**Background**

We build two-armed humanoid robots for our own use, and they need a right hand that can pick up tools and parts made for people. The product is a black five-finger robotic hand, supplied with the last short piece of the arm on which it sits. The arm has no room for anything that drives the hand.

**Goals**

- 21 joints, 16 of them commanded independently.
- Force at the pads: 20 N on each finger, on all four at once, and 18 N on the thumb in any pose.
- Knuckles bend at least 75°, middle joints at least 90°, and fingers spread at least 8° to each side. The thumb meets the index finger pad to pad.
- A full close takes no more than 1.5 s.
- Every fingertip senses how pressure is spread over its pad.
- The four fingers are interchangeable. The hand comes off the arm without being opened.

**Constraints**

- Palm no wider than 115 mm; no more than 270 mm from the palm's base to the middle fingertip.
- Mass 1,290 g, including the piece of arm.
- Supply 24 V, 72 W at most, with CAN, through one cable. The arm's stop circuit cuts the motors' power; the hand must still know its position afterwards.
- The arm is 54.5 mm across. Its end carries two M12 push buttons and two M8 round sockets, one of them for the hand's supply.
- Dry indoor rooms.
- 100 hands a year. This is a premium product: function comes before cost, but cost still rules out tooling that 100 sets can't repay.
- We are a small-batch precision machine shop. We keep milling cutters under 3 mm for narrow grooves, and there is no budget for injection moulds.

The designer's answer:

**What 20 N at a fingertip asks**

I start with the finger's length. Segments of 40, 30 and 27 mm put the tip 97 mm from the knuckle, so 20 N there makes 1.94 N m. Four loaded fingers make 80 N at a mean height of 233 mm, or 18.6 N m at the palm's base. These two numbers size most of the hand.

Four joints in each finger and five in the thumb make 21. With 16 commands, five joints must follow others. I let the tips follow, because a curling tip is what a grip wants anyway.

**Where the drives go**

The arm is closed to me, so the motors sit in the palm or at the joints. A gearmotor on the knuckle axis would have to fit a finger 16 mm wide, and a 16 mm gearmotor gives about 0.9 N m, less than half the need. A drive inside the first segment fails on length: a 38 mm motor with a screw ahead of it doesn't fit between hinges 40 mm apart. Cords from palm motors would fit, but they only pull, so each joint needs a second cord or a strong return spring.

I choose rigid rods pushed and pulled by ball screws. Three drives stand upright in the palm below each finger, each with a 10 mm brushless motor and a 4 mm screw of 1 mm lead.

Spread and knuckle bend share two of these drives. With one drive for each motion, bending would get 200 N × 8.9 mm × 0.85 = 1.5 N m, which is too little. Two rods on the front corners of the first segment give 3.0 N m when they travel together. Travelling in opposite directions they spread the finger with 2 × 200 N × 6.9 mm × 0.85 = 2.3 N m. The price is that full torque in bend and in spread isn't available at once.

The third rod passes through the knuckle to a bell crank in the first segment, and a link from there turns the middle segment. I estimate that 20 N at the tip asks up to 280 N of this drive. A 450 N drive less 25 % friction leaves 337 N. With the finger straight, the rod's lever on the middle joint is about 8.8 mm, and the tip follows at 0.8 of that joint's angle: 20 N × (57 + 0.8 × 27) mm / 8.8 mm = 180 N. That pull runs about 3 mm behind the knuckle axis and tries to open it with 0.5 N m, so the knuckle needs about 2.5 of its 3.0 N m.

A crossed link bends the tip by 79° while the middle joint bends 102°. A small spring in each of the four fingers pulls the tip open and takes up the play in that joint and its link.

**Keeping the screws straight**

A ball screw should carry thrust only. Each nut therefore floats 0.25 mm each way in a slider, and the slider runs on a hardened 4 mm guide rod. Tails or shoes on the sliders stop them turning.

The carrier is one milled piece of 7075 from the motors' plate to the knuckle's tower, so no screw lies in the loop of force. It is 21.6 mm wide on a finger pitch of 22 mm.

At the knuckle a steel yoke turns in a PTFE-lined bush. With the finger straight all three rods pull down on it: 2.5 N m / 9.4 mm + 180 N is about 450 N there, 14 mm in front of the bush's middle, which is 6.3 N m of tilt. A ball bearing of that size doesn't bear it.

**A thumb that comes out whole**

The thumb's base turns through 76° and its arm swings through 90°; then come the base bend, the middle bend and a following tip. With the thumb leaning fully out, a point on the pad 20 mm beyond the last joint is about 129 mm from the turning axis: 18 N × 129 mm = 2.3 N m.

A 200 N linear actuator would need a lever of 11.6 mm at both ends of that turn. That means a 14.7 mm crank and 18 mm of stroke, and the short actuators that fit the thumb have 12 mm. So I gear the first two axes:

- Turn: 0.35 N m × 95/13 = 2.56 N m, 2.4 after friction.
- Swing: 0.9 N m × 43/17 = 2.28 N m, 2.1 after friction, against 18 N × 111 mm = 2.0 N m.

The two bends use actuators inside the thumb's housing. The base bend gives 1.8 N m against 18 N × 99 mm = 1.78 N m, so it has almost no reserve. A crossed roller bearing carries the base. It takes 10 N m of tilt, and the open thumb makes about 2.5.

The whole thumb stands on one plate that passes through the palm shell. Three screws hold it, to two finger carriers and a post of the frame, so the plate also stiffens the palm.

**From the palm into the arm**

The frame is one 7075 milling. Its weakest plain section is at 49 mm height, where two 2.8 mm rails and the strips of the back plate remain: 80 N × 184 mm on about 360 mm³ is 41 MPa. Corners will see more. I estimate 1.1 mm of give at the fingertips, still to be measured.

Below, four M4 screws draw the wrist plate onto the 37 mm neck of an adapter with about 10 kN. The joint stays shut to roughly 10 kN × 37/8 mm = 46 N m, against 18.6.

**Making 100 sets**

- Segments, carriers and thumb structure are milled from 7075. Most inside corners keep a radius of 1.6 mm or more for a 3 mm cutter; narrow grooves, such as the sliders' ways, need a smaller one.
- Links are laser-cut bronze, so their reamed eyes run straight on ground pins. Push rods are 42CrMo4, with bought ball joints pressed in and staked.
- Gears are hobbed and case-hardened.
- Shells and covers are printed in PA12 and painted, which needs no mould.
- The rubber pads are moulded, in simple tools whose cost has yet to be set against 100 hands a year.

Motors, screws, actuators, bearings, ball joints and touch films are bought.

**Leads, current and heat**

Four driver boards with four channels each serve the 16 drives, and a controller board sits on the frame's foot. Touch leads run inside the fingers, close to the hinge axes. The leads that go out into the thumb pass through the hollow screw on its turning axis.

An eight-core flat cable brings CAN and two separate 24 V feeds. The stop cuts only the motors' feed, so the position counts survive.

The twelve finger drives at rated current would take 8 × 0.25 + 4 × 0.42 = 3.7 A. Of the 3 A available the logic takes 0.1 A and leaves the motors 2.9 A, so firmware shares it out. The closed shell sheds about 0.65 W/K. At 20 W in the mean it runs 31 K above the room, and 72 W is allowed for 10 s only.

**Order of work**

Each finger is pinned from tip to root, then gets its yoke, push rods, carrier and drives. The finger modules go onto the frame, then the driver boards, the palm shell, the thumb unit and the back shell. The finished hand is screwed to its adapter from below through the arm's flange, and the flange screws into the arm tube. In service the adapter stays on the hand, and its six outer screws free it.

**Check against the brief**

- Joints and commands: met, 21 and 16.
- Finger force, 20 N: met on paper for one straight finger; other poses, and all four fingers at once on 72 W, are to be tested. How long they can hold on 20 W in the mean has to be worked out from the motors' losses.
- Thumb force, 18 N: not shown 20 mm beyond the last joint. All four drives pass there by under a tenth on estimated friction, and the base bend's 0.02 N m of reserve leaves out the thumb's own weight. All four sums must be completed with that weight before release, and a stronger drive fitted wherever one fails. Missed at the very tip. There the last joint follows at 1.5 times the middle bend's angle, and 1.5 N m / (56 + 1.5 × 27) mm gives about 16 N.
- Bend and spread: met, with 86°, 102° and 10° against 75°, 90° and 8°.
- Thumb to index, pad to pad: to be tested.
- Closing: 89.5° at 70°/s and 102° at 80°/s both take 1.28 s, and the thumb's slowest joint 49° / 41°/s = 1.2 s, against 1.5 s. All joints together on 72 W are to be tested.
- Touch: met, with a 6 × 12 array in each tip.
- Interchangeable fingers: met, as all four are built from the same pieces. Changing one means taking off the shells, the thumb and one or two driver boards first.
- Off the arm unopened: met, by the supply plug and six M4 screws outside the shells.
- Palm width: met, 101.2 mm of 115 over the side screws. Length: met, 238 mm of 270.
- Mass: missed. I estimate 1,460 g against 1,290; the drives alone are 383 g.
- Supply: 72 W met by the firmware limit, 24 V × 3 A, so not every drive can push fully at once. One cable with CAN: met, by the eight cores.
- Position after a stop: met, as the logic feed keeps the counters on.
- Arm's diameter, buttons and sockets: met, 54.5 mm, two M12 and two M8.
- Dry rooms: met; the joints have no seals, so nothing wetter is allowed.
- Cost: not costed. No injection mould is needed, but the milling, the bought drives and the pads' tools have to be priced before release.

Two weak spots remain. There are no brakes and ball screws can be driven backwards, so a held object loosens at a stop. The joints have no sensors of their own, so the controller counts motor turns from a stop and doesn't see play in the links. That play has to be added up from the fits, and joint sensors fitted if it keeps thumb and index from meeting.

**A grip that lets go, and 170 g too many**

A loosened tool can fall on someone. Each drive that holds the grip needs a spring-applied brake that closes when the motors' feed is cut, with a hand release for trapped fingers; its room in the palm and thumb, its mass, and the current and heat of holding it open have to be worked out.

Two questions go to the buyer:

- May the hand weigh 1,460 g plus the brakes? If not, the milled pieces must get lighter and their strength be worked out anew.
- Is about 16 N enough at the thumb's very tip? More asks for stronger, heavier actuators.

None of this is in the model that follows. The brakes, both answers, the thumb's sums and the costing hold up its release.

design.py (build123d, millimetres) builds the pieces and their assembly, and ends with product, the parts list, where each made piece names the folder of its shop programs. Part 1 of 3:

FILE: design.py
"""Five-finger right hand with 21 joints and 16 drives, on the tool end of its arm."""

import cmath
import functools
import math

from build123d import *


# Hand coordinates: z from the palm's base to the fingertips, x toward the thumb, the palm faces -y.
# A digit's pieces: origin on their own hinge, x along it, y toward the back, z along the digit.
# Points of a digit's linkage are written y + zj.
BASE_Z = 64  # palm base above the lower end of the arm's stub

# Fits
RUN, PRESS = 0.03, 0.02  # off and on a shaft's diameter; its holes are reamed to whole sizes
FIRM_PRESS = 0.03  # on a ground pin whose short press fit alone carries its load (H7/u6)
BUSH_PRESS, SWING_BUSH_PRESS = 0.03, 0.04  # on a turned bush (h8), so that no H7 seat leaves it loose
CLOSE = 0.01  # off a ground pin or journal in its reamed hole (H7/f6), and in a ball joint
SLIP = 0.02  # on a hole whose pin is bonded or clamped
SEAT_FIT = 0.012  # off the seat of a ball bearing (N7)
RACE_FIT = 0.03  # off the H7 seat of a ball joint, whose race is 0 to 0.008 under its size: 0.01 to 0.03 tight
BALL_PLAY = 0.03  # in a ball joint as it is bought; that press takes up a part of it
BUSH_PLAY = 0.04  # on a bush's bore; pressing it in closes it by 0.02 at most, which leaves 0.03 round its pin
EYE_PLAY = 0.02  # on a bronze eye that runs on its pin
NIP = 0.2  # gap under a piece that clamps a bearing's ring, which may be 0.12 under its width
SIDE = 0.05  # between a tongue and each cheek of its fork
LEAD = 0.3  # lead-in of holes and shaft ends
HARD_COAT = 0.03  # on a bore that is hard anodised after reaming; each coated face grows by half of it
COATED_PLAY = SIDE + HARD_COAT  # a gap as cut, into which two such faces grow
DOWEL_SLOT = 0.3  # each way, in the slot of a dowel that only clocks a piece about its pilot or first dowel
CORNER = 1.6  # inside corners keep the smallest cutter's radius
PITCH = {1.6: 0.35, 2: 0.4, 2.5: 0.45, 3: 0.5, 4: 0.7, 6: 0.5, 8: 0.5, 9: 0.5, 12: 0.75, 48: 1}
CLEAR = {1.6: 1.8, 2: 2.2, 2.5: 2.7, 3: 3.4, 4: 4.5}
SUNK = {2: 4.5, 2.5: 5.6}  # ISO 10642 heads
PAST_REAMER = 0.6  # a blind hole is drilled so much deeper than it is reamed

FINGERS = {"index": (33, 136, 0), "middle": (11, 141, 0), "ring": (-11, 136, 0), "little": (-33, 131, -8)}
KNUCKLE_Y, LEAN = -1, -3.5  # an open finger leans back a little
SPREAD, KNUCKLE_BEND, MIDDLE_BEND = 10, 86, 102
FIRST, MIDDLE, TIP = 40, 30, 27
HALF, BACK, FRONT, FLOOR = 8, 7, -9, 5.9  # a segment's section, and the floor of its channel
CREASE, ROOT_BACK = 21.5, 8  # from this crease the first segment's back rises toward the knuckle
FORK, ROOT, CHANNEL, SLOT = 5, 5.2, 3, 1.6  # half widths
TOUCH_FLOOR, TOUCH_END, TOUCH_CORNER = 6.5, 15.5, 2.6  # behind the bell crank the channel's floor is sunk, so that the touch lead passes in every pose
TOUCH_ROOM = 10  # from this height a middle segment's slot is as wide as the channel, and that lead crosses beside the tip link
TONGUE = FORK - SIDE
BACK_BEVEL, FRONT_BEVEL = 2, 1
MIDDLE_LUG, MIDDLE_VEE, TIP_LUG, TIP_VEE = 6.5, 52.5, 4.3, 41
ROOT_LUG, ROOT_STEP, SEAM = 4.3, 5.7, 2.5
JOINT_PIN, LINK_PIN, CROSS_PIN, STUB_PIN, BUSH_WALL, BUSH_L = 3, 2, 4, 4, 0.5, 2.2
BUSH_D, KNUCKLE_BUSH_D = JOINT_PIN + 2 * BUSH_WALL, STUB_PIN + 2 * BUSH_WALL
CROSS = -9.5 + 10j  # shaft of the bell crank, with a ball at each end
CRANK_ROD, CRANK_LINK = 1.4 + 14.5j, -3.8 + 21j
MIDDLE_LEVER, TIP_ANCHOR, TIP_LEVER = -5.4 + 6.6j, 2.2 + 3.8j, -4.5 + 3j  # each from its hinge
MIDDLE_LINK = abs(FIRST * 1j + MIDDLE_LEVER - CRANK_LINK)
TIP_LINK = abs(MIDDLE * 1j + TIP_LEVER - TIP_ANCHOR)
CRANK_AXIS = (CRANK_ROD + CRANK_LINK) / 2 - CROSS
# The middle link's arm is 5 mm at the least: 1.35 N m put 270 N on its joint pins, 33 MPa in its eyes, and a blocked drive 800 N.
CRANK_HUB, CRANK_RIM, LINK_T, LINK_RIM, LINK_WAIST = 3, 1.2, 3, 1.1, 1.2
# A spring pulls each fingertip open, and so keeps the pins of its joint and link on the side on which a grip loads them
SPRING_LUG, SPRING_LUG_R, SPRING_ANCHOR = 3.1 - 2.6j, 1.7, 3.9 + 13j  # on the tip core, and in the middle segment
# Inside its hooks it is 14.8 long free, 16.4 over both pins of the open finger and 21.6 of the curled one: 0.9 to 3.9 N, and 930 MPa at most in a hook.
SPRING_WIRE, SPRING_D, SPRING_COILS = 0.4, 3, 26
HOOK = 2  # from the last coil to the inside of its German loop
SPRING_FREE, SPRING_L = (SPRING_COILS + 1) * SPRING_WIRE + 2 * HOOK, abs(MIDDLE * 1j + SPRING_LUG - SPRING_ANCHOR) + LINK_PIN
ROD, MIDDLE_ROD, ROD_T, ROD_RIM, ROD_WAIST = 23, 27.5, 2, 0.9, 1.4
BALL_W, BALL_OVER, RACE_OVER, JOURNAL = 3.4, 2, 3, 3  # a ball joint's sphere and race are so much larger than its bore
RACE_CHAMFER, STAKE_LIP, STAKE_RING, STAKE_GROOVE = 0.3, 0.15, 0.3, 0.17  # a ring punch on each face of a rod swages a lip into the race's chamfer
BALL_FORK, CROSS_HALF = BALL_W / 2 + SIDE, 5.5
BALL_X = CROSS_HALF + BALL_W / 2
CORE_BACK, CORE_TOP, CAP_SCREW = 4, 22, 9
SEAT, SEAT_TILT = -8.3 + 8j, 20  # the sensor's seat on the tip core
SENSOR = (9.6, 14.4, 0.4)
PAD = (14, 9.4, 2.2)
PAD_FIRST, PAD_MIDDLE = 22.2, 12.8  # above the knuckle, and below the tip's hinge
# Rows of a skin: z, half width, front y, back y, front and back corner radius
TIP_SKIN = [(-1, 8, -10.4, 7, 5, 3.5), (9, 8, -10.6, 7, 5.5, 4), (15, 7.9, -9.2, 7, 6, 4.2), (20, 7.7, -7, 7, 6, 4.2),
            (24, 7.1, -4.4, 6.9, 5.2, 4), (26.2, 5.8, -2, 6.3, 3.6, 3.2), (TIP, 3.8, -0.2, 5, 2, 2)]

# Knuckle and finger drives, from the knuckle
YOKE_R, YOKE_BRIDGE, YOKE_BACK = 4, 6.5, 9.3
# The spread bearing is plain: 20 N at the tip press 350 N on the knuckle, 14 mm in front of it, more moment than a ball bearing of this size bears.
SPREAD_BUSH, SPREAD_FLANGE, THRUST_WASHER = (8, 10, 9.5), (15, 1), (4.3, 12, 1)
BUSH_BEND, BUSH_ROOM, END_FLOAT = 1, 0.3, 0.1  # the seat of an ISO 3547 bush: chamfer for the flange's bend, and room for its length's tolerance
TOWER_R, BEAM_FRONT, TOWER_FRONT, TOWER_BACK = 8.3, 0.2, YOKE_BACK + SPREAD_FLANGE[1], YOKE_BACK + SPREAD_BUSH[2] + BUSH_ROOM
YOKE_STUB_R, YOKE_END = (SPREAD_BUSH[0] - RUN) / 2, TOWER_BACK + END_FLOAT
SPREAD_STOP, STOP_BACK = 11, 6.1  # at this angle the yoke's cheeks meet two lands of the carrier
STOP_TOP = -round(YOKE_R * math.cos(math.radians(SPREAD_STOP)) + HALF * math.sin(math.radians(SPREAD_STOP)), 1)
SCREWS = [(-5.5, -4), (5.5, -4), (0, 9.5)]  # x, y of two knuckle drives and the middle joint's
SLIDERS = {"Left slider": (-1.5, 4, 2.95), "Right slider": (1.5, 4, 2.95), "Slider": (0, 6.5, 3.55)}  # x of ball and guide, thickness of the deck, half width of the fork
BALL_Y, GUIDE_Y = -6, 7.3  # from a screw's axis
GUIDE_D, GUIDE_TIP, GUIDE_SEAT, NOSE, SCREW_D, SCREW_L, SCREW_LEAD = 4, 1.2, 3, 9, 4, 39, 1
SLIDER_R, GUIDE_BOSS, SLIDER_TOP, SLIDER_DECK, FORK_FLOOR, FORK_RIM = 5.1, 3, -1, -5.4, -3.7, 2.3
# The ball nut floats in its slider and rocks on a land above and below the deck: it takes thrust only, and the guides take the rest.
# Its journal is SIDE longer than the coated lands are apart. A hook spanner from the front draws the journal's shoulder tight on the captive square nut.
NUT_D, NUT_L, NUT_JOURNAL, NUT_THREAD, NUT_FLOAT, SQUARE_NUT, LAND = 8, 6, 6.5, 6, 0.25, (8, 2), (3, 0.3)
NUT_HOLES = (6, 1.5, 0.8)  # for that spanner: count, diameter and depth
# No slider can turn about its rod: a knuckle slider's tail runs in a way of the post behind it, and the middle one's shoes between the posts.
WAY_W, WAY_DEPTH, WAY_END, TAIL_ROOM, SHOE = 2.6, 2.8, 1.2, 0.3, (-1, 1.6)
MOTOR_D, MOTOR_L = 10, 38
MODULE_HALF, POST_IN, POST_FRONT, MODULE_BACK, TAB_HALF, TAB_BACK = 10.8, 5.6, 7.5, 15.5, 3.3, 20
BEAM_IN, BEAM_TOP, BEAM_FOOT, PLATE_TOP, PLATE_FOOT, PLATE_FRONT = 4.2, -8.2, -11.8, -49, -53, -9.5
POST_X = (POST_IN + MODULE_HALF) / 2
EAR_BOSS_HALF, EAR_BOSS, EAR_ROOM = 3, 2, 0.3  # a boss on the plate's front takes the thumb plate's screw clear of the motors' threads
# A guide rod is pressed home onto a flat floor in the beam, and props the motors' plate: at 2 x 200 N a screw leans 0.17 at its nut, less than the float.
GUIDE_L = BEAM_FOOT + GUIDE_SEAT + PAST_REAMER - PLATE_FOOT
FRAME_SCREWS, PLATE_MID = (-25, -45), (PLATE_TOP + PLATE_FOOT) / 2

THUMB = (11, -33, 60)
TURN_RANGE, SWING_RANGE, BASE_RANGE, THUMB_RANGE = (-28, 48), (0, 90), (-53, -4), (0, 70)
TURN, SWING, BASE_BEND, THUMB_BEND = -10, 12, -5, 22
ARM, HOUSING, THUMB_MIDDLE = 36, 50, 29
LEAD_HOLE, LEAD_HOLE_D = complex(9 - ARM, 0), 7  # the leads cross the swing axis in a slot of the arm, and leave it here
ARM_LEVER, THUMB_LEVER, THUMB_ANCHOR = -10.4 + 3.9j, -8.2 + 5.7j, 4.3 + 3.4j
BASE_REAR, THUMB_REAR = -10.5 + 38.3j, -9.5 + 9j  # rear eyes of the two actuators
EYE_R, EYE_T, ACTUATOR_X, ACTUATOR_R, ACTUATOR_OFFSET = 2.8, 3, 6.5, 4.75, 9.5
ACTUATOR_BODY, ACTUATOR_STROKE = (3.5, 31.5), (35, 47)
SPINE, RIB_IN, RIB_OUT, CARRIER_LUG, COVER_SCREWS = 1.5, 6, 10.3, 5.2, (13, 35)
RIB_Y = (RIB_IN + RIB_OUT) / 2
HOUSING_WALL, KEEL = 1.3, (-16, 8.5, 39)  # the carrier's spine backs the covers' front seam: its y, and z of its ends
HOUSING_SKIN = [(-6.5, 10.5, -3, 8, 4, 4), (-3, 12.4, -8.5, 11.8, 5, 5), (2, 13.4, -14.6, 13, 5.6, 5), (7, 13.5, -17.4, 13, 6, 5),
                (25, 13.5, -17.4, 13, 6, 5), (40, 13.5, -17.4, 13, 6, 5), (46, 13.2, -13.8, 13, 6, 5), (51.5, 11.5, -8, 11.5, 5, 5)]
# Thumb base, from the crossing of the two axes
MODULE, BACKLASH = 0.5, 0.03
TURN_PINION, TURN_WHEEL, TURN_SHIFT, GEAR_W = 13, 95, 0.3, 3.5
PINION, SWING_WHEEL, SWING_W = 17, 43, 5
TURN_CENTRES, SWING_CENTRES = MODULE * (TURN_PINION + TURN_WHEEL) / 2, MODULE * (PINION + SWING_WHEEL) / 2
TURN_BEARING = (15, 26, 5)  # crossed rollers: they bear a tilt of 10 N m, and 18 N on the open thumb make 2.5
SWING_BEARING, PINION_BEARING = (6, 10, 3), (5, 9, 3)  # MR106 and MR95, one on each side of a pinion
BASE_FACE, RIM_FRONT, RIM_BACK, BOSS_BACK, PLATE_FACE = 9, 13.8, 15.5, 18, 19.5
RIM_R, RIM_RELIEF, BOSS_D = 23.7, (22.5, 0.6), 29  # outside this radius the rim stands so far off the pinion
SPINDLE_BORE, SPINDLE_THREAD, RETAINER_D, RETAINER_T, SPANNER_HOLES = 9, 12, 18.2, 1.5, (1.6, 15)
BASE_BORE, WHEEL_ROOM, WHEEL_BORE, WHEEL_CORNER, WHEEL_WEB = 18.6, 11.6, 23, 0.5, GEAR_W - BOSS_BACK + RIM_BACK
CHANNEL_FLOOR, LEAD_CHANNEL = 0.9, (8, 18)  # the way of the thumb's leads down the plate's back
SPINDLE_R, SPINDLE_END = (TURN_BEARING[0] - CLOSE) / 2, BOSS_BACK - TURN_BEARING[2]
RETAINER_L = PLATE_FACE + CHANNEL_FLOOR - SPINDLE_END
SLEEVE = (SPINDLE_BORE - 1, SPINDLE_BORE - 2 * RUN, RETAINER_T + RETAINER_L - 0.6)  # lines the retainer, where the leads twist
HUB, HUB_BORE, GEAR_ROOM = (-9, 14), 4, 0.4  # ends of the swing arm's hub
LUG_R, LUG_T, OUTBOARD_R = 5.5, 4, 7
LUGS = (HUB[0] - GEAR_ROOM, HUB[1] + SWING_W + GEAR_ROOM)  # their inner faces
SWING_BUSH, SWING_FLANGE = (5, 7, LUG_T + GEAR_ROOM - SIDE), (9, 0.8)
MOTOR_WALL, MOTOR_WALL_HALF, MOTOR_WALL_TOP, WALL_CHAMFER, MOTOR_BOSS, HOOD_SCREW = (7, HUB[1] - GEAR_ROOM), 8.3, -8.5, 4.8, 3.2, 8.9
GEARMOTORS = {"Thumb gearmotor": (12, 8, 3, 3), "Swing gearmotor": (16, 9, 3.4, 4)}  # diameter, thread and length of the nose, shaft
GEARMOTOR_L, SHAFT_FLAT = 35, 0.5
HOOD_SKIN = [(-30.8, 6.5, -6.5, 10, 6, 3), (-29.4, 9.3, -9.3, 11, 8.8, 3), (-24, 9.9, -9.9, 12, 9.4, 3), (-16, 9.9, -10, 12, 8.6, 3),
             (0, 9.9, -10, 12, 7.4, 3), (16, 9.9, -10, 12, 7.4, 3), (23.4, 9, -9, 12, 7.4, 3), (25.4, 6.4, -6.4, 11, 5.5, 3)]
GUARD_R, GUARD_WALL = 13.2, 1.3
WHEEL_SCREWS = [(x, z) for x in (-13.5, 13.5) for z in (-10.8, 10.8)]
HUB_SCREW, HUB_DOWEL = (2.6, 6.5), (-2.4, 6.85)  # the dowel carries the swing wheel's torque
# Both axes meet a stop 1 or 2 degrees past an end of the range; the controller finds its zero there. The base's stop pin also carries the turn wheel's torque.
TURN_STOP, STOP_SLOT, STOP_PIN_L, STOP_PIN_SEAT = 17.5, 3.2, 9, 2.8
# The swing arm's flank meets a land of the base flat on: 2.1 N m give 150 N and 9 MPa. The land's ends along the arm and in z, and its angle.
SWING_LAND, SWING_LAND_Z, SWING_STOP = (12, 16), (-8.5, -4), 1
# The thumb is one unit on a three-armed plate, which passes through the palm shell.
PLATE_R, PLATE_EAR, PLATE_FILLET, PINION_ROOM = 22, 3.3, 4.1, 4.9
GUARD_SEAT, GUARD_LIP = PINION_BEARING[2] + END_FLOAT, (8, 0.8)  # depth of the bearing's seat in the guard; bore and thickness of the lip that shuts it in
GUARD_T = GUARD_SEAT + GUARD_LIP[1]
OPENING_R, PLATE_LAND, GUARD_LAND = 24.6, RIM_BACK + 0.3, RIM_FRONT - GEAR_ROOM
TURN_MOTOR = complex(THUMB[0], THUMB[2] - TURN_CENTRES)
GUARD_SCREWS, GUARD_DOWELS = ([TURN_MOTOR + complex(side * x, z) for side in (-1, 1)] for x, z in ((8, 0.3), (5.6, -4.6)))

# Palm
WALL, SHELL_SEAM, PALM_FRONT, PALM_HALF, COLLAR_R = 2, 8, -19, 49.75, 32
PALM_SKIN = [(2.5, 31.2, -31.2, 31.2, 30.8, 30.8), (6, COLLAR_R, -32, 32, 31.6, 31.6), (14, 32.2, -32.2, 32, 31.6, 31.6),
             (20, 35, -32.4, 31, 30.5, 30.5), (27, 42.5, -32, 30.2, 28, 27), (34, 47.8, -30.4, 30, 24, 21), (41, 49.4, -28, 30, 18, 17),
             (52, PALM_HALF, -23.4, 30.2, 11.5, 16), (66, PALM_HALF, PALM_FRONT, 30.6, 8, 16), (106, PALM_HALF, PALM_FRONT, 32, 8.5, 17),
             (114, 49.6, -18.8, 31.5, 10.5, 17), (121, 49.1, -18.4, 28.2, 10.5, 14.5), (128, 48.4, -18.2, 24.3, 10, 12), (135, 47.4, -18, 22, 10, 11),
             (143, 45.6, -18, 21.1, 10, 11), (154, 43, -18, 20.5, 10, 11)]
PANEL_HALF, PANEL_Z, PANEL_DEPTH, PANEL_BORDER, PANEL_WALL = 22, (48.5, 110), 3.4, 7, 1.5
PANEL_CORNER = 8
ARCH_R, ARCH_FLOOR = 9.5, [(29.2, 35), (29.6, 25), (32.2, 13)]  # an arched hollow under the panel runs out at the collar; y and z of its floor
BUMP_R, BUMP_L, BUMP_TILT, BUMP_Y = 7, 12, 15, {131: 19.2, 136: 18, 141: 17.6}  # knuckle bumps; their axes by the knuckle's height
RECESS_R, RECESS_FLOOR, THUMB_WAY = 38.5, PALM_FRONT + 0.4, (26, 28)  # the recess opens to the thumb's side from this x and z
PALM_PAD, PALM_PAD_T = (-43, 30, 52, 108), 3.4  # x and z of its edges
CREST, SCALLOP, RIM_SIDES = 10.5, -14.5, (119.5, 124)  # shell edges over and under each knuckle, and at the two sides
SIDE_SCREWS = {"palm": [(-5, 107), (0, 68)], "back": [(12.5, 68), (12.5, 45)]}  # y, z
COLLAR_SCREW_Z, COLLAR_SCREW_SEAT, SIDE_SEAT = 7, 31.3, 49
BEAD_R, BEAD_HALF = 33, 2  # a bead runs round the collar, through its screws
FRAME_FRONT, FRAME_T = KNUCKLE_Y + MODULE_BACK, 3.5
FRAME_BACK = FRAME_FRONT + FRAME_T
RAIL_IN, RAIL_OUT, RAIL_EAR, RAIL_FRONT, HIP_FRONT, FOOT_HALF, FOOT_T = 43.9, 46.7, -8, -3, 1, 23.5, 6
# Two thick legs, as deep as the foot, take the hand's moment into the wrist
FOOT_IN, LEG_FILLET, LEG_TOPS, HIP_Z = 19.6, 4.2, (33, 36), 42.5
THUMB_PLATE_BACK = KNUCKLE_Y + PLATE_FRONT
FOOT_SCREWS, FOOT_DOWELS, FOOT_SEAT = [(x, y) for x in (-18, 18) for y in (-7, 11)], [(-18, 4.3), (18, 4.3)], 7
# Four M4 screws inside the adapter's neck draw the wrist plate onto it with 10 kN: the joint stays shut to 45 N m, and the fingertips' load makes 18
WRIST_D, WRIST_T, WRIST_BORE, SPIGOT_D, SPIGOT_L = 56, 11, 10, 14, 5
WRIST_PCD, WRIST_WEB, WRIST_RECESS, NECK_ROOF = 22, 7.5, 31, 5
WRIST_SCREWS, SPIGOT_DOWEL = (45, 135, 225, 315), (WRIST_PCD / 2, 0)
# The thumb plate ties two finger carriers to a post of the frame, and so stiffens it: an M2 in each carrier and an M3 in the post
POST_SCREW, EAR_SCREWS = (27.5, 31.5), [(FINGERS[f][0], FINGERS[f][1] + PLATE_MID) for f in ("index", "ring")]
POST_R, PALM_RIBS, PALM_RIB, RIB_STEP = 3.2, (-22, 0, 22), (3, 66, 112), -43.5  # ribs between the fingers' drives: width, and z of their ends; beside the sliders they are half as wide
CABLE_SLOT, CABLE_BEARING = (11.9, 4.2, 23), 66  # length, width and distance from the axis; its bearing from +x
# Boards
DRIVER, DRIVER_X, DRIVER_Z, DRIVER_STANDOFF = (17, 74, 1.2), (26.7, 8.9, -8.9, -26.7), 77.5, 2.5
DRIVER_BACK, BOARD_CORNER, PLUG_MOUTH = FRAME_BACK + DRIVER_STANDOFF + DRIVER[2], 1.5, 2.2
DRIVER_HOLES = [(0, -33.5), (-5.2, 24), (5.2, 24)]
MOTOR_PLUGS, TOUCH_PLUG, BUS_PLUG = (-15.5, -4.5, 6.5, 17.5), 31, -26.5  # along a driver board, on its back
CONTROLLER, CONTROLLER_AT, CONTROLLER_HOLES = (40, 22, 1.6), (0, 1.5, 21), [(-7, 0), (7, 0)]
INLET, BUS_SOCKETS, THUMB_SOCKET = (3.4, 7), [(16.2, 4.8), (16.2, -4.8), (-16.2, -4.8), (-16.2, 4.8)], (-9.4, 8.4)  # on the controller board
WINDOW_LANES, WINDOW_Z, LANE = (21.2, 0.4, -8.9, -21.2), 35.5, 1.8  # where the leads of each driver board pass the frame, and how far apart they lie
TOUCH_WIRE, LEAD_WIRE, BUS_WIRE, CORE, CORES = 0.6, 1.7, 1, 1.1, 8  # thickness of the cables, and the cores of the supply's ribbon

# Adapter and the arm's end, which stops as a stub under its buttons
NECK_D, NECK_L, DISC_D, DISC_T, DISC_PCD = 37, 14, 57, 6, 48
ARM_D, ARM_FLANGE_T, ARM_BORE, ARM_THREAD, ARM_THREAD_L = 54.5, 12, 47, 48, 6
ARM_PILOT, ARM_DOWEL = (32, 4), 30  # a pilot and a dowel between two screws place the adapter
FLANGE_BORE = 29.5  # passes the wrist's screws and their driver
ARM_TOP = -NECK_L - DISC_T
ARM_TUBE = BASE_Z + ARM_TOP - ARM_FLANGE_T
FITTINGS_Z, BUTTONS, SOCKETS = -50, (-70, 70), (0, 165)  # bearings from +x
RIBBON = [(28.5, 71, -4.2, 5), (38, 92, -6.5, 50), (37, 115, -14.5, 55), (34.5, 135, -24.5, 45)]  # the flat cable's way: radius, bearing, z and twist

X, Y, Z = Vector(1, 0, 0), Vector(0, 1, 0), Vector(0, 0, 1)
CUT = Mode.SUBTRACT
HOLES, SLOTS, NOSES = [], [], []  # every hole, dowel slot and chamfered nose of the piece that is being built, for its programs


def turned(angle):
    return cmath.rect(1, math.radians(angle))


def angle_of(point):
    return math.degrees(cmath.phase(point))


def at(x, point):
    return Vector(x, point.real, point.imag)


def polar(radius, bearing, z=0.0):
    return (X * radius).rotate(Axis.Z, bearing) + Z * z


def ring_of(diameter, count):
    return [((p := diameter / 2 * turned(360 * k / count)).real, p.imag) for k in range(count)]


def outline(*corners):
    """A face whose edge runs anticlockwise round the circles (centre, radius): 0 is a sharp corner, a negative radius a hollow."""
    corners = [c if isinstance(c, tuple) else (c, 0) for c in corners]
    flat, runs, edges = lambda p: (p.real, p.imag), [], []
    for (a, ra), (b, rb) in zip(corners, corners[1:] + corners[:1]):
        out = -1j * (b - a) / abs(b - a) * cmath.rect(1, -math.asin((rb - ra) / abs(b - a)))
        runs.append((a + ra * out, b + rb * out, out))
    for k, (centre, radius) in enumerate(corners):
        (_, start, before), (end, onward, after) = runs[k - 1], runs[k]
        if abs(end - start) > 1e-6:
            way = math.copysign(1, radius)
            sweep = way * (way * cmath.phase(after / before) % math.tau)
            edges.append(Edge.make_three_point_arc(flat(start), flat(centre + radius * before * cmath.rect(1, sweep / 2)), flat(end)))
        edges.append(Edge.make_line(flat(end), flat(onward)))
    return Face(Wire(edges))


def oblong(u0, u1, v0, v1, r=0):
    return outline(*((complex(u, v), r) for u, v in ((u0 + r, v0 + r), (u1 - r, v0 + r), (u1 - r, v1 - r), (u0 + r, v1 - r))))


def disc(centre, radius):
    return Face(Wire.make_circle(radius)).moved(Pos(centre.real, centre.imag))


def prism(sketch, axis, start, end, mode=Mode.ADD):
    """Extrudes a sketch in (y, z), (x, z) or (x, y) along the third axis."""
    plane = Plane.YZ if axis == X else Plane.XZ if axis == Y else Plane.XY
    return extrude(sketch.moved(Pos(axis * min(start, end)) * plane.location), abs(end - start), dir=axis, mode=mode)


def spun(profile, origin=(0, 0, 0), way=Z, mode=Mode.ADD):
    """Revolves (radius, height) points about the line from origin along way."""
    plane = Plane(origin, z_dir=way)
    points = [plane.from_local_coords((r, 0, h)) for k, (r, h) in enumerate(profile) if (r, h) != profile[k - 1]]
    return revolve(Face(Wire.make_polygon(points)), Axis(origin, way), mode=mode)


def hole(mouth, way, d, depth, kind="drill", blind=False, sink=None, bore=None, both=False, flat=False):
    """A drilled, reamed or tapped hole with its lead-in, countersink (diameter) or counterbore (diameter, depth); both: a lead-in at its far mouth too; flat: a flat floor."""
    sink = sink or (d + 2 * LEAD if kind == "ream" else None)
    HOLES.append(dict(at=tuple(Vector(mouth)), way=tuple(way), d=d, depth=depth, kind=kind, blind=blind, sink=sink, bore=bore, flat=flat))
    r, wide = d / 2, (sink or d) / 2
    profile = [(0, 0), (bore[0] / 2, 0), (bore[0] / 2, bore[1]), (r, bore[1])] if bore else [(0, 0), (wide, 0), (r, wide - r)]
    core, past = {"drill": (r, 0), "ream": (r - 0.1, PAST_REAMER), "tap": (r - PITCH.get(d, 0) / 2, 2 * PITCH.get(d, 0))}[kind]
    point = [(core, depth), (core, depth + past), (0, depth + past + core * math.tan(math.radians(0 if flat else 20)))]
    if both:
        HOLES.append(HOLES[-1] | dict(at=tuple(Vector(mouth) + way * depth), way=tuple(-way), kind="sink"))
    spun(profile + ([(r, depth + r - wide), (wide, depth)] if both else [(r, depth)]) + (point if blind else [(0, depth)]), mouth, way, CUT)


def dowel_slot(mouth, way, toward, d, depth):
    """An upright milled slot with its lead-in; it points toward the pilot or dowel about which it clocks the piece."""
    mouth = Vector(mouth)
    centre, run = complex(mouth.X, mouth.Y), DOWEL_SLOT * turned(angle_of(toward - complex(mouth.X, mouth.Y)))
    SLOTS.append(dict(ends=(centre - run, centre + run), mouth=mouth.Z, way=way.Z, d=d, depth=depth))
    prism(outline((centre - run, d / 2), (centre + run, d / 2)), Z, mouth.Z, mouth.Z + way.Z * depth, CUT)
    for end in (centre - run, centre + run):
        spun([(0, 0), (d / 2 + LEAD, 0), (d / 2, LEAD), (0, LEAD)], (end.real, end.imag, mouth.Z), way, CUT)
    along = Vector(run.real, run.imag).normalized()
    flanks = [mouth + way.cross(along) * side * (d / 2 + LEAD - down) + way * down for side, down in ((-1, 0), (1, 0), (1, LEAD), (-1, LEAD))]
    extrude(Face(Wire.make_polygon(flanks)), DOWEL_SLOT, both=True, mode=CUT)


def chamfer_nose(centre, radius, half, start, end):
    """Chamfers both faces of a tongue round its nose, between two angles, so that it finds its fork."""
    for side in (-1, 1):
        NOSES.append(dict(centre=centre, radius=radius, x=side * half, start=start, end=end))
        corner = [at(side * (half - down), centre + (radius + out) * turned(start)) for out, down in ((-LEAD, 0), (LEAD, 0), (LEAD, 2 * LEAD))]
        revolve(Face(Wire.make_polygon(corner)), Axis(at(0, centre), X), end - start, mode=CUT)


def section(z, half, front, back, front_r, back_r, count=24):
    """A rounded oblong at height z, as one smooth curve on each side."""
    runs = [half - front_r, math.pi / 2 * front_r, back - front - front_r - back_r, math.pi / 2 * back_r, half - back_r]
    spots = [lambda s: complex(s, front), lambda s: complex(half - front_r, front + front_r) - 1j * cmath.rect(front_r, s / front_r), lambda s: complex(half, front + front_r + s),
             lambda s: complex(half - back_r, back - back_r) + cmath.rect(back_r, s / back_r), lambda s: complex(half - back_r - s, back)]
    step, points = sum(runs) / count, []
    for i in range(count + 1):
        s, k = i * step, 0
        while k < 4 and s > runs[k]:
            s, k = s - runs[k], k + 1
        points.append(spots[k](s))
    halves = {side: [Vector(side * p.real, p.imag, z) for p in points[::side]] for side in (1, -1)}
    return Wire([Edge.make_spline(run, [X * step * side, -X * step * side], parameters=list(range(count + 1)), scale=False) for side, run in halves.items()])


def skin(rows, wall=0.0, count=26):
    """A smooth body through rows, resampled at even steps on curves that never overshoot; with wall, the room inside it, open at both ends."""
    steps = [math.hypot(b[0] - a[0], max(abs(v - u) for u, v in zip(a[1:4], b[1:4]))) for a, b in zip(rows, rows[1:])]
    rates = [[(v - u) / h for u, v in zip(a, b)] for a, b, h in zip(rows, rows[1:], steps)]
    slopes = [rates[0], *([2 * p * q / (p + q) if p * q > 0 else 0 for p, q in zip(a, b)] for a, b in zip(rates, rates[1:])), rates[-1]]
    sections = []
    for i in range(count):
        s, k = i * sum(steps) / (count - 1), 0
        while k < len(steps) - 1 and s > steps[k]:
            s, k = s - steps[k], k + 1
        t, h, ends = s / steps[k], steps[k], list(zip(rows[k], rows[k + 1], slopes[k], slopes[k + 1]))
        z, half, front, back, front_r, back_r = ((1 + 2 * t) * (1 - t) ** 2 * a + t * (1 - t) ** 2 * h * p + t * t * (3 - 2 * t) * b + t * t * (t - 1) * h * q for a, b, p, q in ends)
        rise, *lean = (p * (1 - t) + q * t for _, _, p, q in ends[:4])
        side, fore, aft = (wall * math.hypot(1, v / rise) for v in lean)
        fit = min(1, (back - aft - front - fore - 0.6) / (front_r + back_r - 2 * wall))
        z += 0.5 * bool(wall) * ((i == count - 1) - (i == 0))
        sections.append(section(z, half - side, front + fore, back - aft, *(min((r - wall) * fit, half - side - 0.3) for r in (front_r, back_r))))
    return Solid.make_loft(sections)


def teeth(count, shift=0.0):
    """Involute teeth of 20 degrees with that profile shift, the first on +u."""
    pitch_r, alpha = MODULE * count / 2, math.radians(20)
    base, root, tip = pitch_r * math.cos(alpha), pitch_r - (1.25 - shift) * MODULE, pitch_r + (1 + shift) * MODULE
    involute = lambda a: math.tan(a) - a
    half = lambda r: ((math.pi / 2 + 2 * shift * math.tan(alpha)) * MODULE - BACKLASH) / (2 * pitch_r) + involute(alpha) - involute(math.acos(min(base / r, 1))) + (r < base) * MODULE / 10 / r
    spot = lambda r, k, side: (r * math.cos(a := math.tau * k / count + side * half(r)), r * math.sin(a))
    edges = []
    for k in range(count):
        edges += [Edge.make_three_point_arc(*(spot(r, k, -1) for r in (root, pitch_r, tip))), Edge.make_line(spot(tip, k, -1), spot(tip, k, 1)),
                  Edge.make_three_point_arc(*(spot(r, k, 1) for r in (tip, pitch_r, root))), Edge.make_line(spot(root, k, 1), spot(root, k + 1, -1))]
    return Face(Wire(edges))


# ---------------------------------------------------------------- fingers

def fork_end(hinge, lug, vee):
    """Outline of a fork's cheek: round the lug, then down the vee that lets the next segment fold."""
    hollow = hinge * 1j - turned(vee) * complex(math.sqrt((lug + CORNER + 0.05) ** 2 - CORNER ** 2), -CORNER)
    return [(hinge * 1j, lug), (hollow, -CORNER), complex(FRONT, hinge + FRONT * math.tan(math.radians(vee)))]


def socket_end(lug, vee, front=FRONT, r=1.9):
    """Outline of the shoulder that faces such a cheek."""
    nose = -turned(-vee) * complex(math.sqrt((lug + r + 0.3) ** 2 - r ** 2), -r)
    return [complex(front, -front * math.tan(math.radians(vee))), (nose, r), (0, -lug - 0.25)]


def bevel_lines(length, creased):
    """The long edges of a segment's side, each with the size of its chamfer."""
    low, high, slope = -3, length + 8, (ROOT_BACK - BACK) / (CREASE - ROOT_STEP)
    back = [complex(BACK + slope * (CREASE - low), low), complex(BACK, CREASE)] if creased else [complex(BACK, low)]
    return [([*back, complex(BACK, high)], BACK_BEVEL), ([complex(FRONT, low), complex(FRONT, high)], -FRONT_BEVEL)]


def bevel_edges(length, creased=False):
    for side in (-1, 1):
        for line, size in bevel_lines(length, creased):
            loft([Face(Wire.make_polygon([at(side * (HALF - abs(size) - LEAD), p + math.copysign(LEAD, size)), at(side * (HALF + LEAD), p + math.copysign(LEAD, size)),
                                          at(side * (HALF + LEAD), p - size - math.copysign(LEAD, size))])) for p in line], ruled=True, mode=CUT)


def make_first_segment():
    heel, crease = complex(ROOT_BACK, ROOT_STEP), complex(BACK, CREASE)
    upper = [heel, crease, complex(BACK, FIRST + SEAM), *fork_end(FIRST, MIDDLE_LUG, MIDDLE_VEE)]
    with BuildPart() as p:
        prism(outline(*upper, complex(FRONT, CROSS.imag + 6.2), (CROSS - 0.3 + 0.6j, -5.5), (-2.2 + 7.5j, 1.8)), X, -HALF, HALF)
        root = outline((0, ROOT_LUG), (6.1 + 4.1j, -CORNER), heel, crease, complex(FRONT, CREASE), (complex(FRONT - CORNER, CROSS.imag + 5), -CORNER), (CROSS, 3.4))
        prism(root, X, -ROOT, ROOT)
        bevel_edges(FIRST, creased=True)
        chamfer_nose(0, ROOT_LUG, ROOT, -130, 0)
        prism(oblong(-CHANNEL, CHANNEL, -10, FIRST), Y, -15, FLOOR, CUT)
        prism(oblong(-CHANNEL, CHANNEL, -10, TOUCH_END, TOUCH_CORNER), Y, FLOOR, TOUCH_FLOOR, CUT)
        prism(oblong(-FORK, FORK, FIRST - 12.8, FIRST + 10, CORNER), Y, -15, FLOOR, CUT)
        hole((ROOT, 0, 0), -X, KNUCKLE_BUSH_D, 2 * ROOT, "ream", both=True)
        hole(at(ROOT, CROSS), -X, CROSS_PIN, 2 * ROOT, "ream")
        hole((HALF, 0, FIRST), -X, JOINT_PIN, 2 * HALF, "ream")
        hole(at(HALF, FIRST * 1j + TIP_ANCHOR), -X, LINK_PIN, 2 * HALF, "ream")
    return p.part


def tip_fork(length):
    return [complex(BACK, length - 0.2), (complex(5.8, length + 1.4), -CORNER), *fork_end(length, TIP_LUG, TIP_VEE)]


def middle_body(length, shoulder, tongue, slot, lever):
    """A tongue below, a fork above, and a slot for the links between them."""
    prism(outline(*tip_fork(length), *shoulder), X, -HALF, HALF)
    prism(outline(complex(BACK, 15), complex(FRONT, 15), *tongue), X, -TONGUE, TONGUE)
    bevel_edges(length)
    chamfer_nose(0, 3.1, TONGUE, -115, -30)
    prism(oblong(-slot, slot, -10, length), Y, -15, FLOOR, CUT)
    prism(oblong(-CHANNEL, CHANNEL, TOUCH_ROOM, length, CORNER), Y, -15, FLOOR, CUT)
    prism(oblong(-FORK, FORK, length - 8.6, length + 10, CORNER), Y, -15, FLOOR, CUT)
    hole((TONGUE, 0, 0), -X, BUSH_D, 2 * TONGUE, "ream", both=True)
    hole(at(TONGUE, lever), -X, JOINT_PIN, 2 * TONGUE, "ream", sink=JOINT_PIN + LEAD)
    hole((HALF, 0, length), -X, JOINT_PIN, 2 * HALF, "ream")


def make_middle_segment():
    heel, (front, _, hollow) = complex(BACK, SEAM + 0.4), socket_end(MIDDLE_LUG, MIDDLE_VEE)
    with BuildPart() as p:
        tongue = [(complex(FRONT + 3.5, 3), 3.5), (0, 3.1), (TIP_ANCHOR + 0.1 + 0.6j, -CORNER), heel]
        middle_body(MIDDLE, [front, (0.6 + 8.7j, 1.9), hollow, heel], tongue, SLOT, MIDDLE_LEVER)  # the shoulder clears the lever's pin
        hole(at(HALF, SPRING_ANCHOR), -X, LINK_PIN, 2 * HALF, "ream", sink=LINK_PIN + 0.2)
    return p.part


def seat_plane(lift=0.0):
    return Plane(at(0, SEAT), x_dir=X, z_dir=at(0, -turned(-SEAT_TILT))).offset(lift)


def make_tip_core():
    top = SEAT + (CORE_TOP - SEAT.imag) * complex(math.tan(math.radians(SEAT_TILT)), 1)
    with BuildPart() as p:
        prism(outline((0, 3.2), (SPRING_LUG, SPRING_LUG_R), (complex(CORE_BACK + 4, 2), -4), complex(CORE_BACK, CORE_TOP), top, SEAT, (TIP_LEVER, 2.8)), X, -TONGUE, TONGUE)
        chamfer_nose(SPRING_LUG, SPRING_LUG_R, TONGUE, -105, 5)
        prism(oblong(-SLOT, SLOT, -10, 6.8, SLOT - 0.05), Y, -15, 15, CUT)
        hole((TONGUE, 0, 0), -X, BUSH_D, 2 * TONGUE, "ream", both=True)
        for point in (TIP_LEVER, SPRING_LUG):
            hole(at(TONGUE, point), -X, LINK_PIN, 2 * TONGUE, "ream")
        hole((0, CORE_BACK, CAP_SCREW), -Y, 1.6, 4.5, "tap", blind=True)
    return p.part


@functools.cache
def tip_skin():
    return skin(TIP_SKIN, count=14)


def make_tip_cap():
    below = outline(*socket_end(TIP_LUG, TIP_VEE, -14), (6.35 + 1.8j, 1.7), 9 + 0.1j, 9 - 6j, -14 - 6j)
    with BuildPart() as p:
        add(tip_skin())
        split(bisect_by=seat_plane(), keep=Keep.BOTTOM)
        prism(below, X, -10, 10, CUT)
        prism(oblong(-TONGUE - 0.2, TONGUE + 0.2, -5, CORE_TOP + 0.2), Y, -15, CORE_BACK, CUT)
        hole((0, BACK + 0.1, CAP_SCREW), -Y, 2, 4, bore=(3.6, 1.8))
    return p.part


def tip_pad_outside():
    with BuildPart() as p:
        add(tip_skin())
        split(bisect_by=seat_plane(), keep=Keep.TOP)
        split(bisect_by=Plane(at(0, SEAT - 0.4j), z_dir=at(0, 1j * turned(-TIP_VEE - 4))), keep=Keep.TOP)
    return p.part


def sensor_film(more=0.0):
    return extrude(oblong(-SENSOR[0] / 2 - more, SENSOR[0] / 2 + more, 0.4 - more, 0.4 + SENSOR[1] + more, 1.5).moved(seat_plane().location), SENSOR[2], mode=Mode.PRIVATE)


def make_tip_pad():
    with BuildPart() as p:
        add(tip_pad_outside())
        add(sensor_film(0.1), mode=CUT)
        extrude(oblong(-TOUCH_WIRE, TOUCH_WIRE, -2, 1).moved(seat_plane().location), TOUCH_WIRE + 0.1, mode=CUT)  # way for the lead
    return p.part


def make_touch_sensor():
    with BuildPart() as p:
        add(sensor_film())
    return p.part


def make_finger_pad():
    w, l, t = PAD
    with BuildPart() as p:
        loft([oblong(-w / 2 + i, w / 2 - i, -l / 2 + i, l / 2 - i, 3 - i / 2).moved(Pos(0, 0, z)) for i, z in ((0, 0), (0.6, 0.55 * t), (2, t))])
    return p.part


def link_outline(length, eyes, waist, bow=0.0):
    """Two eyes, at 0 and up v, with a waist between; bow sets the waist off toward +u at the first eye."""
    low, high = (math.sqrt((eye + 2.05) ** 2 - (waist + 2 - abs(bow)) ** 2) for eye in eyes)
    side = lambda s, v, shift: (complex(s * (waist + 2) + shift, v), -2)
    return outline((0, eyes[0]), side(1, low, bow), side(1, length - high, 0), (length * 1j, eyes[1]), side(-1, length - high, 0), side(-1, low, bow))


def make_link(length, bore, bow=0.0):
    with BuildPart() as p:
        prism(link_outline(length, 2 * [bore / 2 + LINK_RIM], LINK_WAIST, bow), X, -LINK_T / 2, LINK_T / 2)
        for z in (0, length):
            hole((LINK_T / 2, 0, z), -X, bore + EYE_PLAY, LINK_T, "ream", sink=bore + LEAD)
    return p.part


def make_middle_link():
    return make_link(MIDDLE_LINK, JOINT_PIN)


def make_tip_link():
    return make_link(TIP_LINK, LINK_PIN, bow=0.7)  # bowed round the middle joint's pin


def stake(centre, out, race):
    """The lip on one face of a rod's eye, and the groove that its metal came from."""
    seat, face, ring = (race - RACE_FIT) / 2, ROD_T / 2, race / 2 + STAKE_RING
    root = face - RACE_CHAMFER + RACE_FIT / 2
    spun([(seat, root), (ring, root), (ring, face), (seat, face), (seat - STAKE_LIP, root + STAKE_LIP)], centre, out)
    spun([(ring - STAKE_GROOVE, face), (ring, face - STAKE_GROOVE), (ring + STAKE_GROOVE, face)], centre, out, CUT)


def make_rod(length, waist, bores, staked):
    """A flat rod with a seat for a ball joint at each end, before or after these are staked in."""
    seats = [bore + RACE_OVER for bore in bores]
    with BuildPart() as p:
        prism(link_outline(length, [seat / 2 + ROD_RIM for seat in seats], waist), X, -ROD_T / 2, ROD_T / 2)
        for z, seat in zip((0, length), seats):
            hole((ROD_T / 2, 0, z), -X, seat - RACE_FIT, ROD_T, "ream", sink=seat + LEAD)
            if staked:
                for out in (-X, X):
                    stake((0, 0, z), out, seat)
    return p.part


def make_push_rod(staked=True):
    return make_rod(ROD, ROD_WAIST, (LINK_PIN, JOURNAL), staked)


def make_middle_rod(staked=True):
    return make_rod(MIDDLE_ROD, LINK_WAIST, (LINK_PIN, LINK_PIN), staked)


def make_bell_crank():
    ends = [(point - CROSS) / turned(angle_of(CRANK_AXIS)) for point in (CRANK_ROD, CRANK_LINK)]
    half, bores = CHANNEL - SIDE, (LINK_PIN, JOINT_PIN)
    with BuildPart() as p:
        waist = ((CRANK_HUB + 2.1) * turned(-62), -2)  # the middle rod passes here when the knuckle is fully bent
        prism(outline((0, CRANK_HUB), waist, *((end, bore / 2 + CRANK_RIM) for end, bore in zip(ends, bores))), X, -half, half)
        prism(oblong(-BALL_FORK, BALL_FORK, -12, 12), Y, CRANK_HUB, 20, CUT)
        hole((half, 0, 0), -X, CROSS_PIN + EYE_PLAY, 2 * half, "ream")
        for end, bore, arc in zip(ends, bores, ((-110, -10), (0, 105))):
            chamfer_nose(end, bore / 2 + CRANK_RIM, half, *arc)
            hole(at(half, end), -X, bore, 2 * half, "ream", sink=bore + LEAD)
    return p.part


def pin_profile(d, length, pressed, press=PRESS, tip=None):
    """A ground pin along z: the end at 0 is pressed in, the rest runs; tip: the length of a taper at its far end."""
    tight, free, c = (d + press) / 2, (d - CLOSE) / 2, min(d / 10, pressed / 5, LEAD)
    return [(0, 0), (tight - c, 0), (tight, c), (tight, pressed), (free, pressed), (free, length - (tip or c)), (free - c, length), (0, length)]


PINS = {"Joint pin": (JOINT_PIN, 2 * HALF, 2.8), "Anchor pin": (LINK_PIN, 2 * HALF - 1, 2.3), "Lever pin": (LINK_PIN, 2 * TONGUE - 0.2, 3),
        "Eye pin": (LINK_PIN, 2 * CHANNEL - 0.2, 1.1), "Slider pin": (LINK_PIN, 2 * SLIDERS["Slider"][2] - 0.1, 1.7),
        "Crank pin": (JOINT_PIN, 2 * CHANNEL - 0.2, 1.1), "Middle pin": (JOINT_PIN, 2 * TONGUE - 0.2, 3),
        "Stub pin": (STUB_PIN, HALF - CHANNEL - 0.1, 2.6, FIRM_PRESS), "Guide rod": (GUIDE_D, GUIDE_L, PLATE_TOP - PLATE_FOOT - 0.2, FIRM_PRESS, GUIDE_TIP),
        "Stop pin": (LINK_PIN, STOP_PIN_L, STOP_PIN_SEAT)}


def make_pin(name):
    with BuildPart() as p:
        spun(pin_profile(*PINS[name]))
    return p.part


def cross_shaft_profile():
    """Pressed into one cheek at z = 0; beyond each shoulder a journal carries a ball, which a screw only keeps on."""
    tight, free, r = (CROSS_PIN + PRESS) / 2, (CROSS_PIN - CLOSE) / 2, (JOURNAL - CLOSE) / 2
    pressed, length, stub, c = CROSS_HALF - CHANNEL - 0.1, 2 * CROSS_HALF, BALL_W - 0.1, LEAD / 2
    return [(0, -stub), (r - c, -stub), (r, c - stub), (r, 0), (tight - c, 0), (tight, c), (tight, pressed), (free, pressed),
            (free, length - c), (free - c, length), (r, length), (r, length + stub - c), (r - c, length + stub), (0, length + stub)]


def make_cross_shaft():
    profile = cross_shaft_profile()
    with BuildPart() as p:
        spun(profile)
        for (_, z), inward in ((profile[0], Z), (profile[-1], -Z)):
            hole((0, 0, z), inward, 2, 4.4, "tap", blind=True)
    return p.part


def bush_profile(bore):
    r = (bore + BUSH_PRESS) / 2 + BUSH_WALL
    return [(0, 0), (r, 0), (r, BUSH_L - 0.15), (r - 0.15, BUSH_L), (0, BUSH_L)]


def make_bush(bore):
    with BuildPart() as p:
        spun(bush_profile(bore))
        hole((0, 0, BUSH_L), -Z, bore + BUSH_PLAY, BUSH_L, "ream", sink=bore + 0.2)
    return p.part


def make_finger_spring():
    return make_ring(SPRING_D - 2 * SPRING_WIRE, SPRING_D, SPRING_L - 2 * HOOK)


# ---------------------------------------------------------------- knuckle and finger drives

def make_yoke():
    r, high = YOKE_STUB_R, YOKE_R + 0.1
    with BuildPart() as p:
        prism(outline((0, YOKE_R), complex(YOKE_BACK, -high), complex(YOKE_BACK, high)), X, -HALF, HALF)
        prism(oblong(-ROOT - SIDE, ROOT + SIDE, -10, 10), Y, -10, YOKE_BRIDGE, CUT)
        spun([(0, YOKE_BACK), (r, YOKE_BACK), (r, YOKE_END - LEAD), (r - LEAD, YOKE_END), (0, YOKE_END)], way=Y)
        hole((HALF, 0, 0), -X, STUB_PIN, 2 * HALF, "ream", both=True)
        hole((0, YOKE_END, 0), -Y, 4, 6, "tap", blind=True)
    return p.part

def make_finger_carrier():
    """One piece from the motors' plate to the knuckle's tower, so that no screw lies in the drives' loop of force."""
    hollow, seat = complex(TOWER_R + CORNER + 0.05, BEAM_TOP + CORNER), SPREAD_BUSH[1]
    with BuildPart() as p:
        prism(oblong(-MODULE_HALF, MODULE_HALF, PLATE_FOOT, BEAM_TOP), Y, POST_FRONT, MODULE_BACK)
        prism(oblong(-POST_IN, POST_IN, PLATE_TOP, BEAM_FOOT, CORNER), Y, POST_FRONT, MODULE_BACK, CUT)
        prism(oblong(-MODULE_HALF, MODULE_HALF, PLATE_FRONT, MODULE_BACK), Z, PLATE_FOOT, PLATE_TOP)
        prism(oblong(-EAR_BOSS_HALF, EAR_BOSS_HALF, PLATE_FRONT - EAR_BOSS, PLATE_FRONT), Z, PLATE_FOOT, PLATE_TOP)
        for ends in ((PLATE_FOOT, PLATE_TOP), (BEAM_FOOT, BEAM_TOP)):  # the lower tab is the key that sits in the frame's slot
            prism(oblong(-TAB_HALF, TAB_HALF, MODULE_BACK, TAB_BACK), Z, *ends)
        prism(oblong(-MODULE_HALF, MODULE_HALF, BEAM_FOOT, BEAM_TOP), Y, BEAM_FRONT, TOWER_FRONT)
        prism(oblong(-MODULE_HALF, MODULE_HALF, BEAM_TOP, STOP_TOP), Y, BEAM_FRONT, STOP_BACK)
        for room in (oblong(-BEAM_IN, BEAM_IN, BEAM_FOOT - 1, 0), disc(0, SPREAD_FLANGE[0] / 2 + 0.2)):
            prism(room, Y, BEAM_FRONT, TOWER_FRONT, CUT)
        prism(outline(complex(-MODULE_HALF, BEAM_FOOT), complex(MODULE_HALF, BEAM_FOOT), complex(MODULE_HALF, BEAM_TOP), (hollow, -CORNER), (0, TOWER_R),
                      (-hollow.conjugate(), -CORNER), complex(-MODULE_HALF, BEAM_TOP)), Y, TOWER_FRONT, TOWER_BACK)
        hole((0, TOWER_FRONT, 0), Y, seat, TOWER_BACK - TOWER_FRONT, sink=seat + 2 * BUSH_BEND)
        for x in (-POST_X, POST_X):
            prism(oblong(x - WAY_W / 2, x + WAY_W / 2, PLATE_TOP + WAY_END, BEAM_FOOT - WAY_END, 1.1), Y, POST_FRONT, POST_FRONT + WAY_DEPTH, CUT)
            for z in FRAME_SCREWS:
                hole((x, MODULE_BACK, z), -Y, 2.5, MODULE_BACK - POST_FRONT - WAY_DEPTH, "tap")
        for (x, y), (aside, *_) in zip(SCREWS, SLIDERS.values()):
            hole((x, y, PLATE_FOOT), Z, NOSE, PLATE_TOP - PLATE_FOOT + 0.2, "tap")
            hole((x + aside, y + GUIDE_Y, PLATE_FOOT), Z, GUIDE_D, BEAM_FOOT + GUIDE_SEAT - PLATE_FOOT, "ream", blind=True, flat=True)  # both seats are reamed in line
        hole((0, PLATE_FRONT - EAR_BOSS, PLATE_MID), Y, 2, 3.9, "tap", blind=True)
    return p.part


def nut_seat(deck):
    """Height of the land under a slider's deck, on which the ball nut's shoulder bears."""
    return SLIDER_DECK - deck - LAND[1]


def slider_tail(guide):
    """A knuckle slider's guide boss with its tail, which has a lead-in on each side."""
    middle, end = math.copysign(POST_X - SCREWS[1][0], guide.real), POST_FRONT + WAY_DEPTH - TAIL_ROOM - SCREWS[1][1]

    def flank(side):
        x = middle + side * (WAY_W / 2 - COATED_PLAY)
        hollow = complex(x + side * CORNER, guide.imag + math.sqrt((GUIDE_BOSS + CORNER + 0.01) ** 2 - (x + side * CORNER - guide.real) ** 2))
        return [(hollow, -CORNER), complex(x, end - LEAD), complex(x - side * LEAD, end)][::side]

    return outline((guide, GUIDE_BOSS), *flank(1), *flank(-1))


def make_slider(name):
    aside, deck, half = SLIDERS[name]
    front, back, guide, reach = BALL_Y - FORK_RIM, -SQUARE_NUT[0] / 2 - NUT_FLOAT, complex(aside, GUIDE_Y), SLIDER_R + CORNER + 0.05
    neck = lambda side, width, way: (complex(x := aside + side * (width + CORNER), way * math.sqrt(reach ** 2 - x ** 2)), -CORNER)
    flank = lambda side: [(0, SLIDER_R)] if aside else [complex(side * (POST_IN - COATED_PLAY), y) for y in SHOE[::side]]
    right = [complex(aside + half, front), neck(1, half, -1), *flank(1), neck(1, GUIDE_BOSS, 1)]
    left = [neck(-1, GUIDE_BOSS, 1), *flank(-1), neck(-1, half, -1), complex(aside - half, front)]
    seat, foot = nut_seat(deck), nut_seat(deck) - NUT_L
    with BuildPart() as p:
        prism(outline(*right, (guide, GUIDE_BOSS), *left), Z, SLIDER_DECK - deck, SLIDER_DECK)
        prism(disc(0, SLIDER_R) & oblong(-reach, reach, -LAND[0] / 2, LAND[0] / 2), Z, seat, SLIDER_DECK + LAND[1])
        prism(disc(guide, GUIDE_BOSS), Z, foot, SLIDER_TOP)
        if aside:
            prism(slider_tail(guide), Z, SLIDER_DECK - deck, FORK_FLOOR)
        prism(oblong(aside - half, aside + half, front, back), Z, SLIDER_DECK, FORK_RIM)
        gap = [complex(BALL_FORK, FORK_FLOOR), complex(BALL_FORK, FORK_RIM - LEAD), complex(BALL_FORK + LEAD, FORK_RIM)]
        prism(outline(*(aside + corner for corner in gap), *(aside - corner.conjugate() for corner in gap[::-1])), Y, front, back, CUT)
        hole((0, 0, seat), Z, NUT_JOURNAL + 2 * NUT_FLOAT, deck + 2 * LAND[1])
        hole((aside, GUIDE_Y, foot), Z, GUIDE_D + HARD_COAT, SLIDER_TOP - foot, "ream")
        hole((aside + half, BALL_Y, 0), -X, LINK_PIN, 2 * half, "ream", sink=LINK_PIN + LEAD)
    return p.part


# ---------------------------------------------------------------- thumb

def make_thumb_middle():
    with BuildPart() as p:
        tongue = [(complex(FRONT - 2, 10.4), -2), (THUMB_LEVER, EYE_R), (0, 3.1), (THUMB_ANCHOR + 0.2 + 0.8j, -CORNER - 0.6), complex(BACK, 6.6)]
        middle_body(THUMB_MIDDLE, [complex(FRONT, 10.5), (0.5 + 8.3j, 0), complex(BACK, 6.6)], tongue, SLOT + 0.5, THUMB_LEVER)
    return p.part


def carrier_outline(more=0.0):
    top = HOUSING * 1j
    return outline((0, CARRIER_LUG + more), (complex(RIB_OUT - 4, 2), 4 + more), (complex(RIB_OUT - 4, HOUSING - 4), 4 + more),
                   (top + THUMB_ANCHOR, 2.2 + more), (top, CARRIER_LUG + more))


def make_thumb_carrier():
    low, high = THUMB_REAR.imag - EYE_R, BASE_REAR.imag + EYE_R
    with BuildPart() as p:
        prism(carrier_outline(), X, -HALF, HALF)
        for side in (-1, 1):
            prism(oblong(-20, RIB_IN, low - 2.1, high + 2.6, 2.1), X, side * SPINE, side * HALF, CUT)
        for ends in ((-10, low), (high, HOUSING + 10)):
            prism(oblong(-FORK, FORK, *ends), Y, -15, RIB_IN, CUT)
        prism(oblong(-FORK, FORK, HOUSING - 2, HOUSING + 10, 2.1), Y, -15, 15, CUT)
        prism(outline(low * 1j, high * 1j, (BASE_REAR, EYE_R), *((complex(KEEL[0] + 1, z), 1) for z in KEEL[:0:-1]), (THUMB_REAR, EYE_R)), X, -SPINE, SPINE)
        prism(disc(BASE_REAR, EYE_R), X, SPINE, TONGUE)
        prism(disc(THUMB_REAR, EYE_R), X, -TONGUE, -SPINE)
        for z in (0, HOUSING):
            hole((HALF, 0, z), -X, JOINT_PIN, 2 * HALF, "ream")
        hole(at(HALF, HOUSING * 1j + THUMB_ANCHOR), -X, LINK_PIN, 2 * HALF, "ream")
        hole(at(-SPINE, BASE_REAR), X, JOINT_PIN, TONGUE + SPINE, "ream")
        hole(at(SPINE, THUMB_REAR), -X, JOINT_PIN, TONGUE + SPINE, "ream")
        for z in COVER_SCREWS:
            hole((HALF, RIB_Y, z), -X, 2, 2 * HALF, "tap")
    return p.part


@functools.cache
def housing_skin(wall=0.0):
    return skin(HOUSING_SKIN, wall, 20)


def make_thumb_cover(side):
    with BuildPart() as p:
        add(housing_skin())
        add(housing_skin(HOUSING_WALL), mode=CUT)
        for z in COVER_SCREWS:
            prism(disc(complex(RIB_Y, z), 2.9), X, side * HALF, side * 12.3)
        prism(carrier_outline(0.3), X, -HALF, HALF, CUT)
        for ends in ((-10, 6.4), (HOUSING - 9, HOUSING + 10)):
            prism(oblong(-10, 10, *ends, 1.5), Y, -20, 3, CUT)
        prism(oblong(-20, 20, -10, 60), X, side * 0.1, -side * 20, CUT)
        for z in COVER_SCREWS:
            hole((side * 14, RIB_Y, z), -side * X, 2.4, 14 - HALF, bore=(4.3, 3.5))
        if side < 0:
            prism(oblong(-10.4, -6.6, 29, 45, 1.5), Y, RIB_OUT + 0.4, 15, CUT)  # the carrier shows through this slot
    return p.part


def make_thumb_cover_outer():
    return make_thumb_cover(1)


def make_thumb_cover_inner():
    return make_thumb_cover(-1)


def make_swing_arm():
    tail, slot = -ARM - TONGUE, LEAD_HOLE_D / 2
    with BuildPart() as p:
        arm = outline(complex(tail, HUB[0]), complex(-ARM + 9.5, HUB[0]), (0, 4.8), (ARM_LEVER, EYE_R), (complex(-ARM + 18, 12.8), -6), complex(-ARM + 9.5, HUB[1]), complex(tail, HUB[1]))
        prism(arm, X, -TONGUE, TONGUE)
        prism(oblong(-TONGUE, TONGUE, tail, -ARM) - disc(-ARM * 1j, TONGUE), Z, *HUB, CUT)
        prism(oblong(tail, LEAD_HOLE.real, -slot, slot), X, -TONGUE, TONGUE, CUT)
        chamfer_nose(0, 4.8, TONGUE, -75, 60)
        hole((TONGUE, 0, 0), -X, BUSH_D, 2 * TONGUE, "ream", both=True)
        hole(at(-TONGUE, ARM_LEVER), X, JOINT_PIN, 2 * TONGUE, "ream")
        hole(at(TONGUE, LEAD_HOLE), -X, LEAD_HOLE_D, 2 * TONGUE, sink=LEAD_HOLE_D + 2, both=True)
        hole((0, -ARM, HUB[1]), -Z, HUB_BORE, HUB[1] - HUB[0], "ream", both=True)
        hole((HUB_SCREW[0], HUB_SCREW[1] - ARM, HUB[1]), -Z, 2, 5.5, "tap", blind=True)
        hole((HUB_DOWEL[0], HUB_DOWEL[1] - ARM, HUB[1]), -Z, 2.5, 4, "ream", blind=True)
    return p.part


def clip_pin_profile(pressed):
    """An actuator's pin, with the groove for a DIN 6799 2.3 clip."""
    groove = pressed + EYE_T + 2 * SIDE
    head = pin_profile(JOINT_PIN, groove + 1.45, pressed)
    return head[:5] + [(head[4][0], groove), (1.15, groove), (1.15, groove + 0.65), (head[4][0], groove + 0.65)] + head[5:]


CLIP_PINS = {"Rod eye pin": 2 * TONGUE, "Rear eye pin": TONGUE + SPINE}


def make_clip_pin(name):
    with BuildPart() as p:
        spun(clip_pin_profile(CLIP_PINS[name]))
    return p.part


SWING_SHAFTS = {"Swing shaft": SWING_W + 9.5, "Swing stub": 5.2}  # the length that goes into the hub
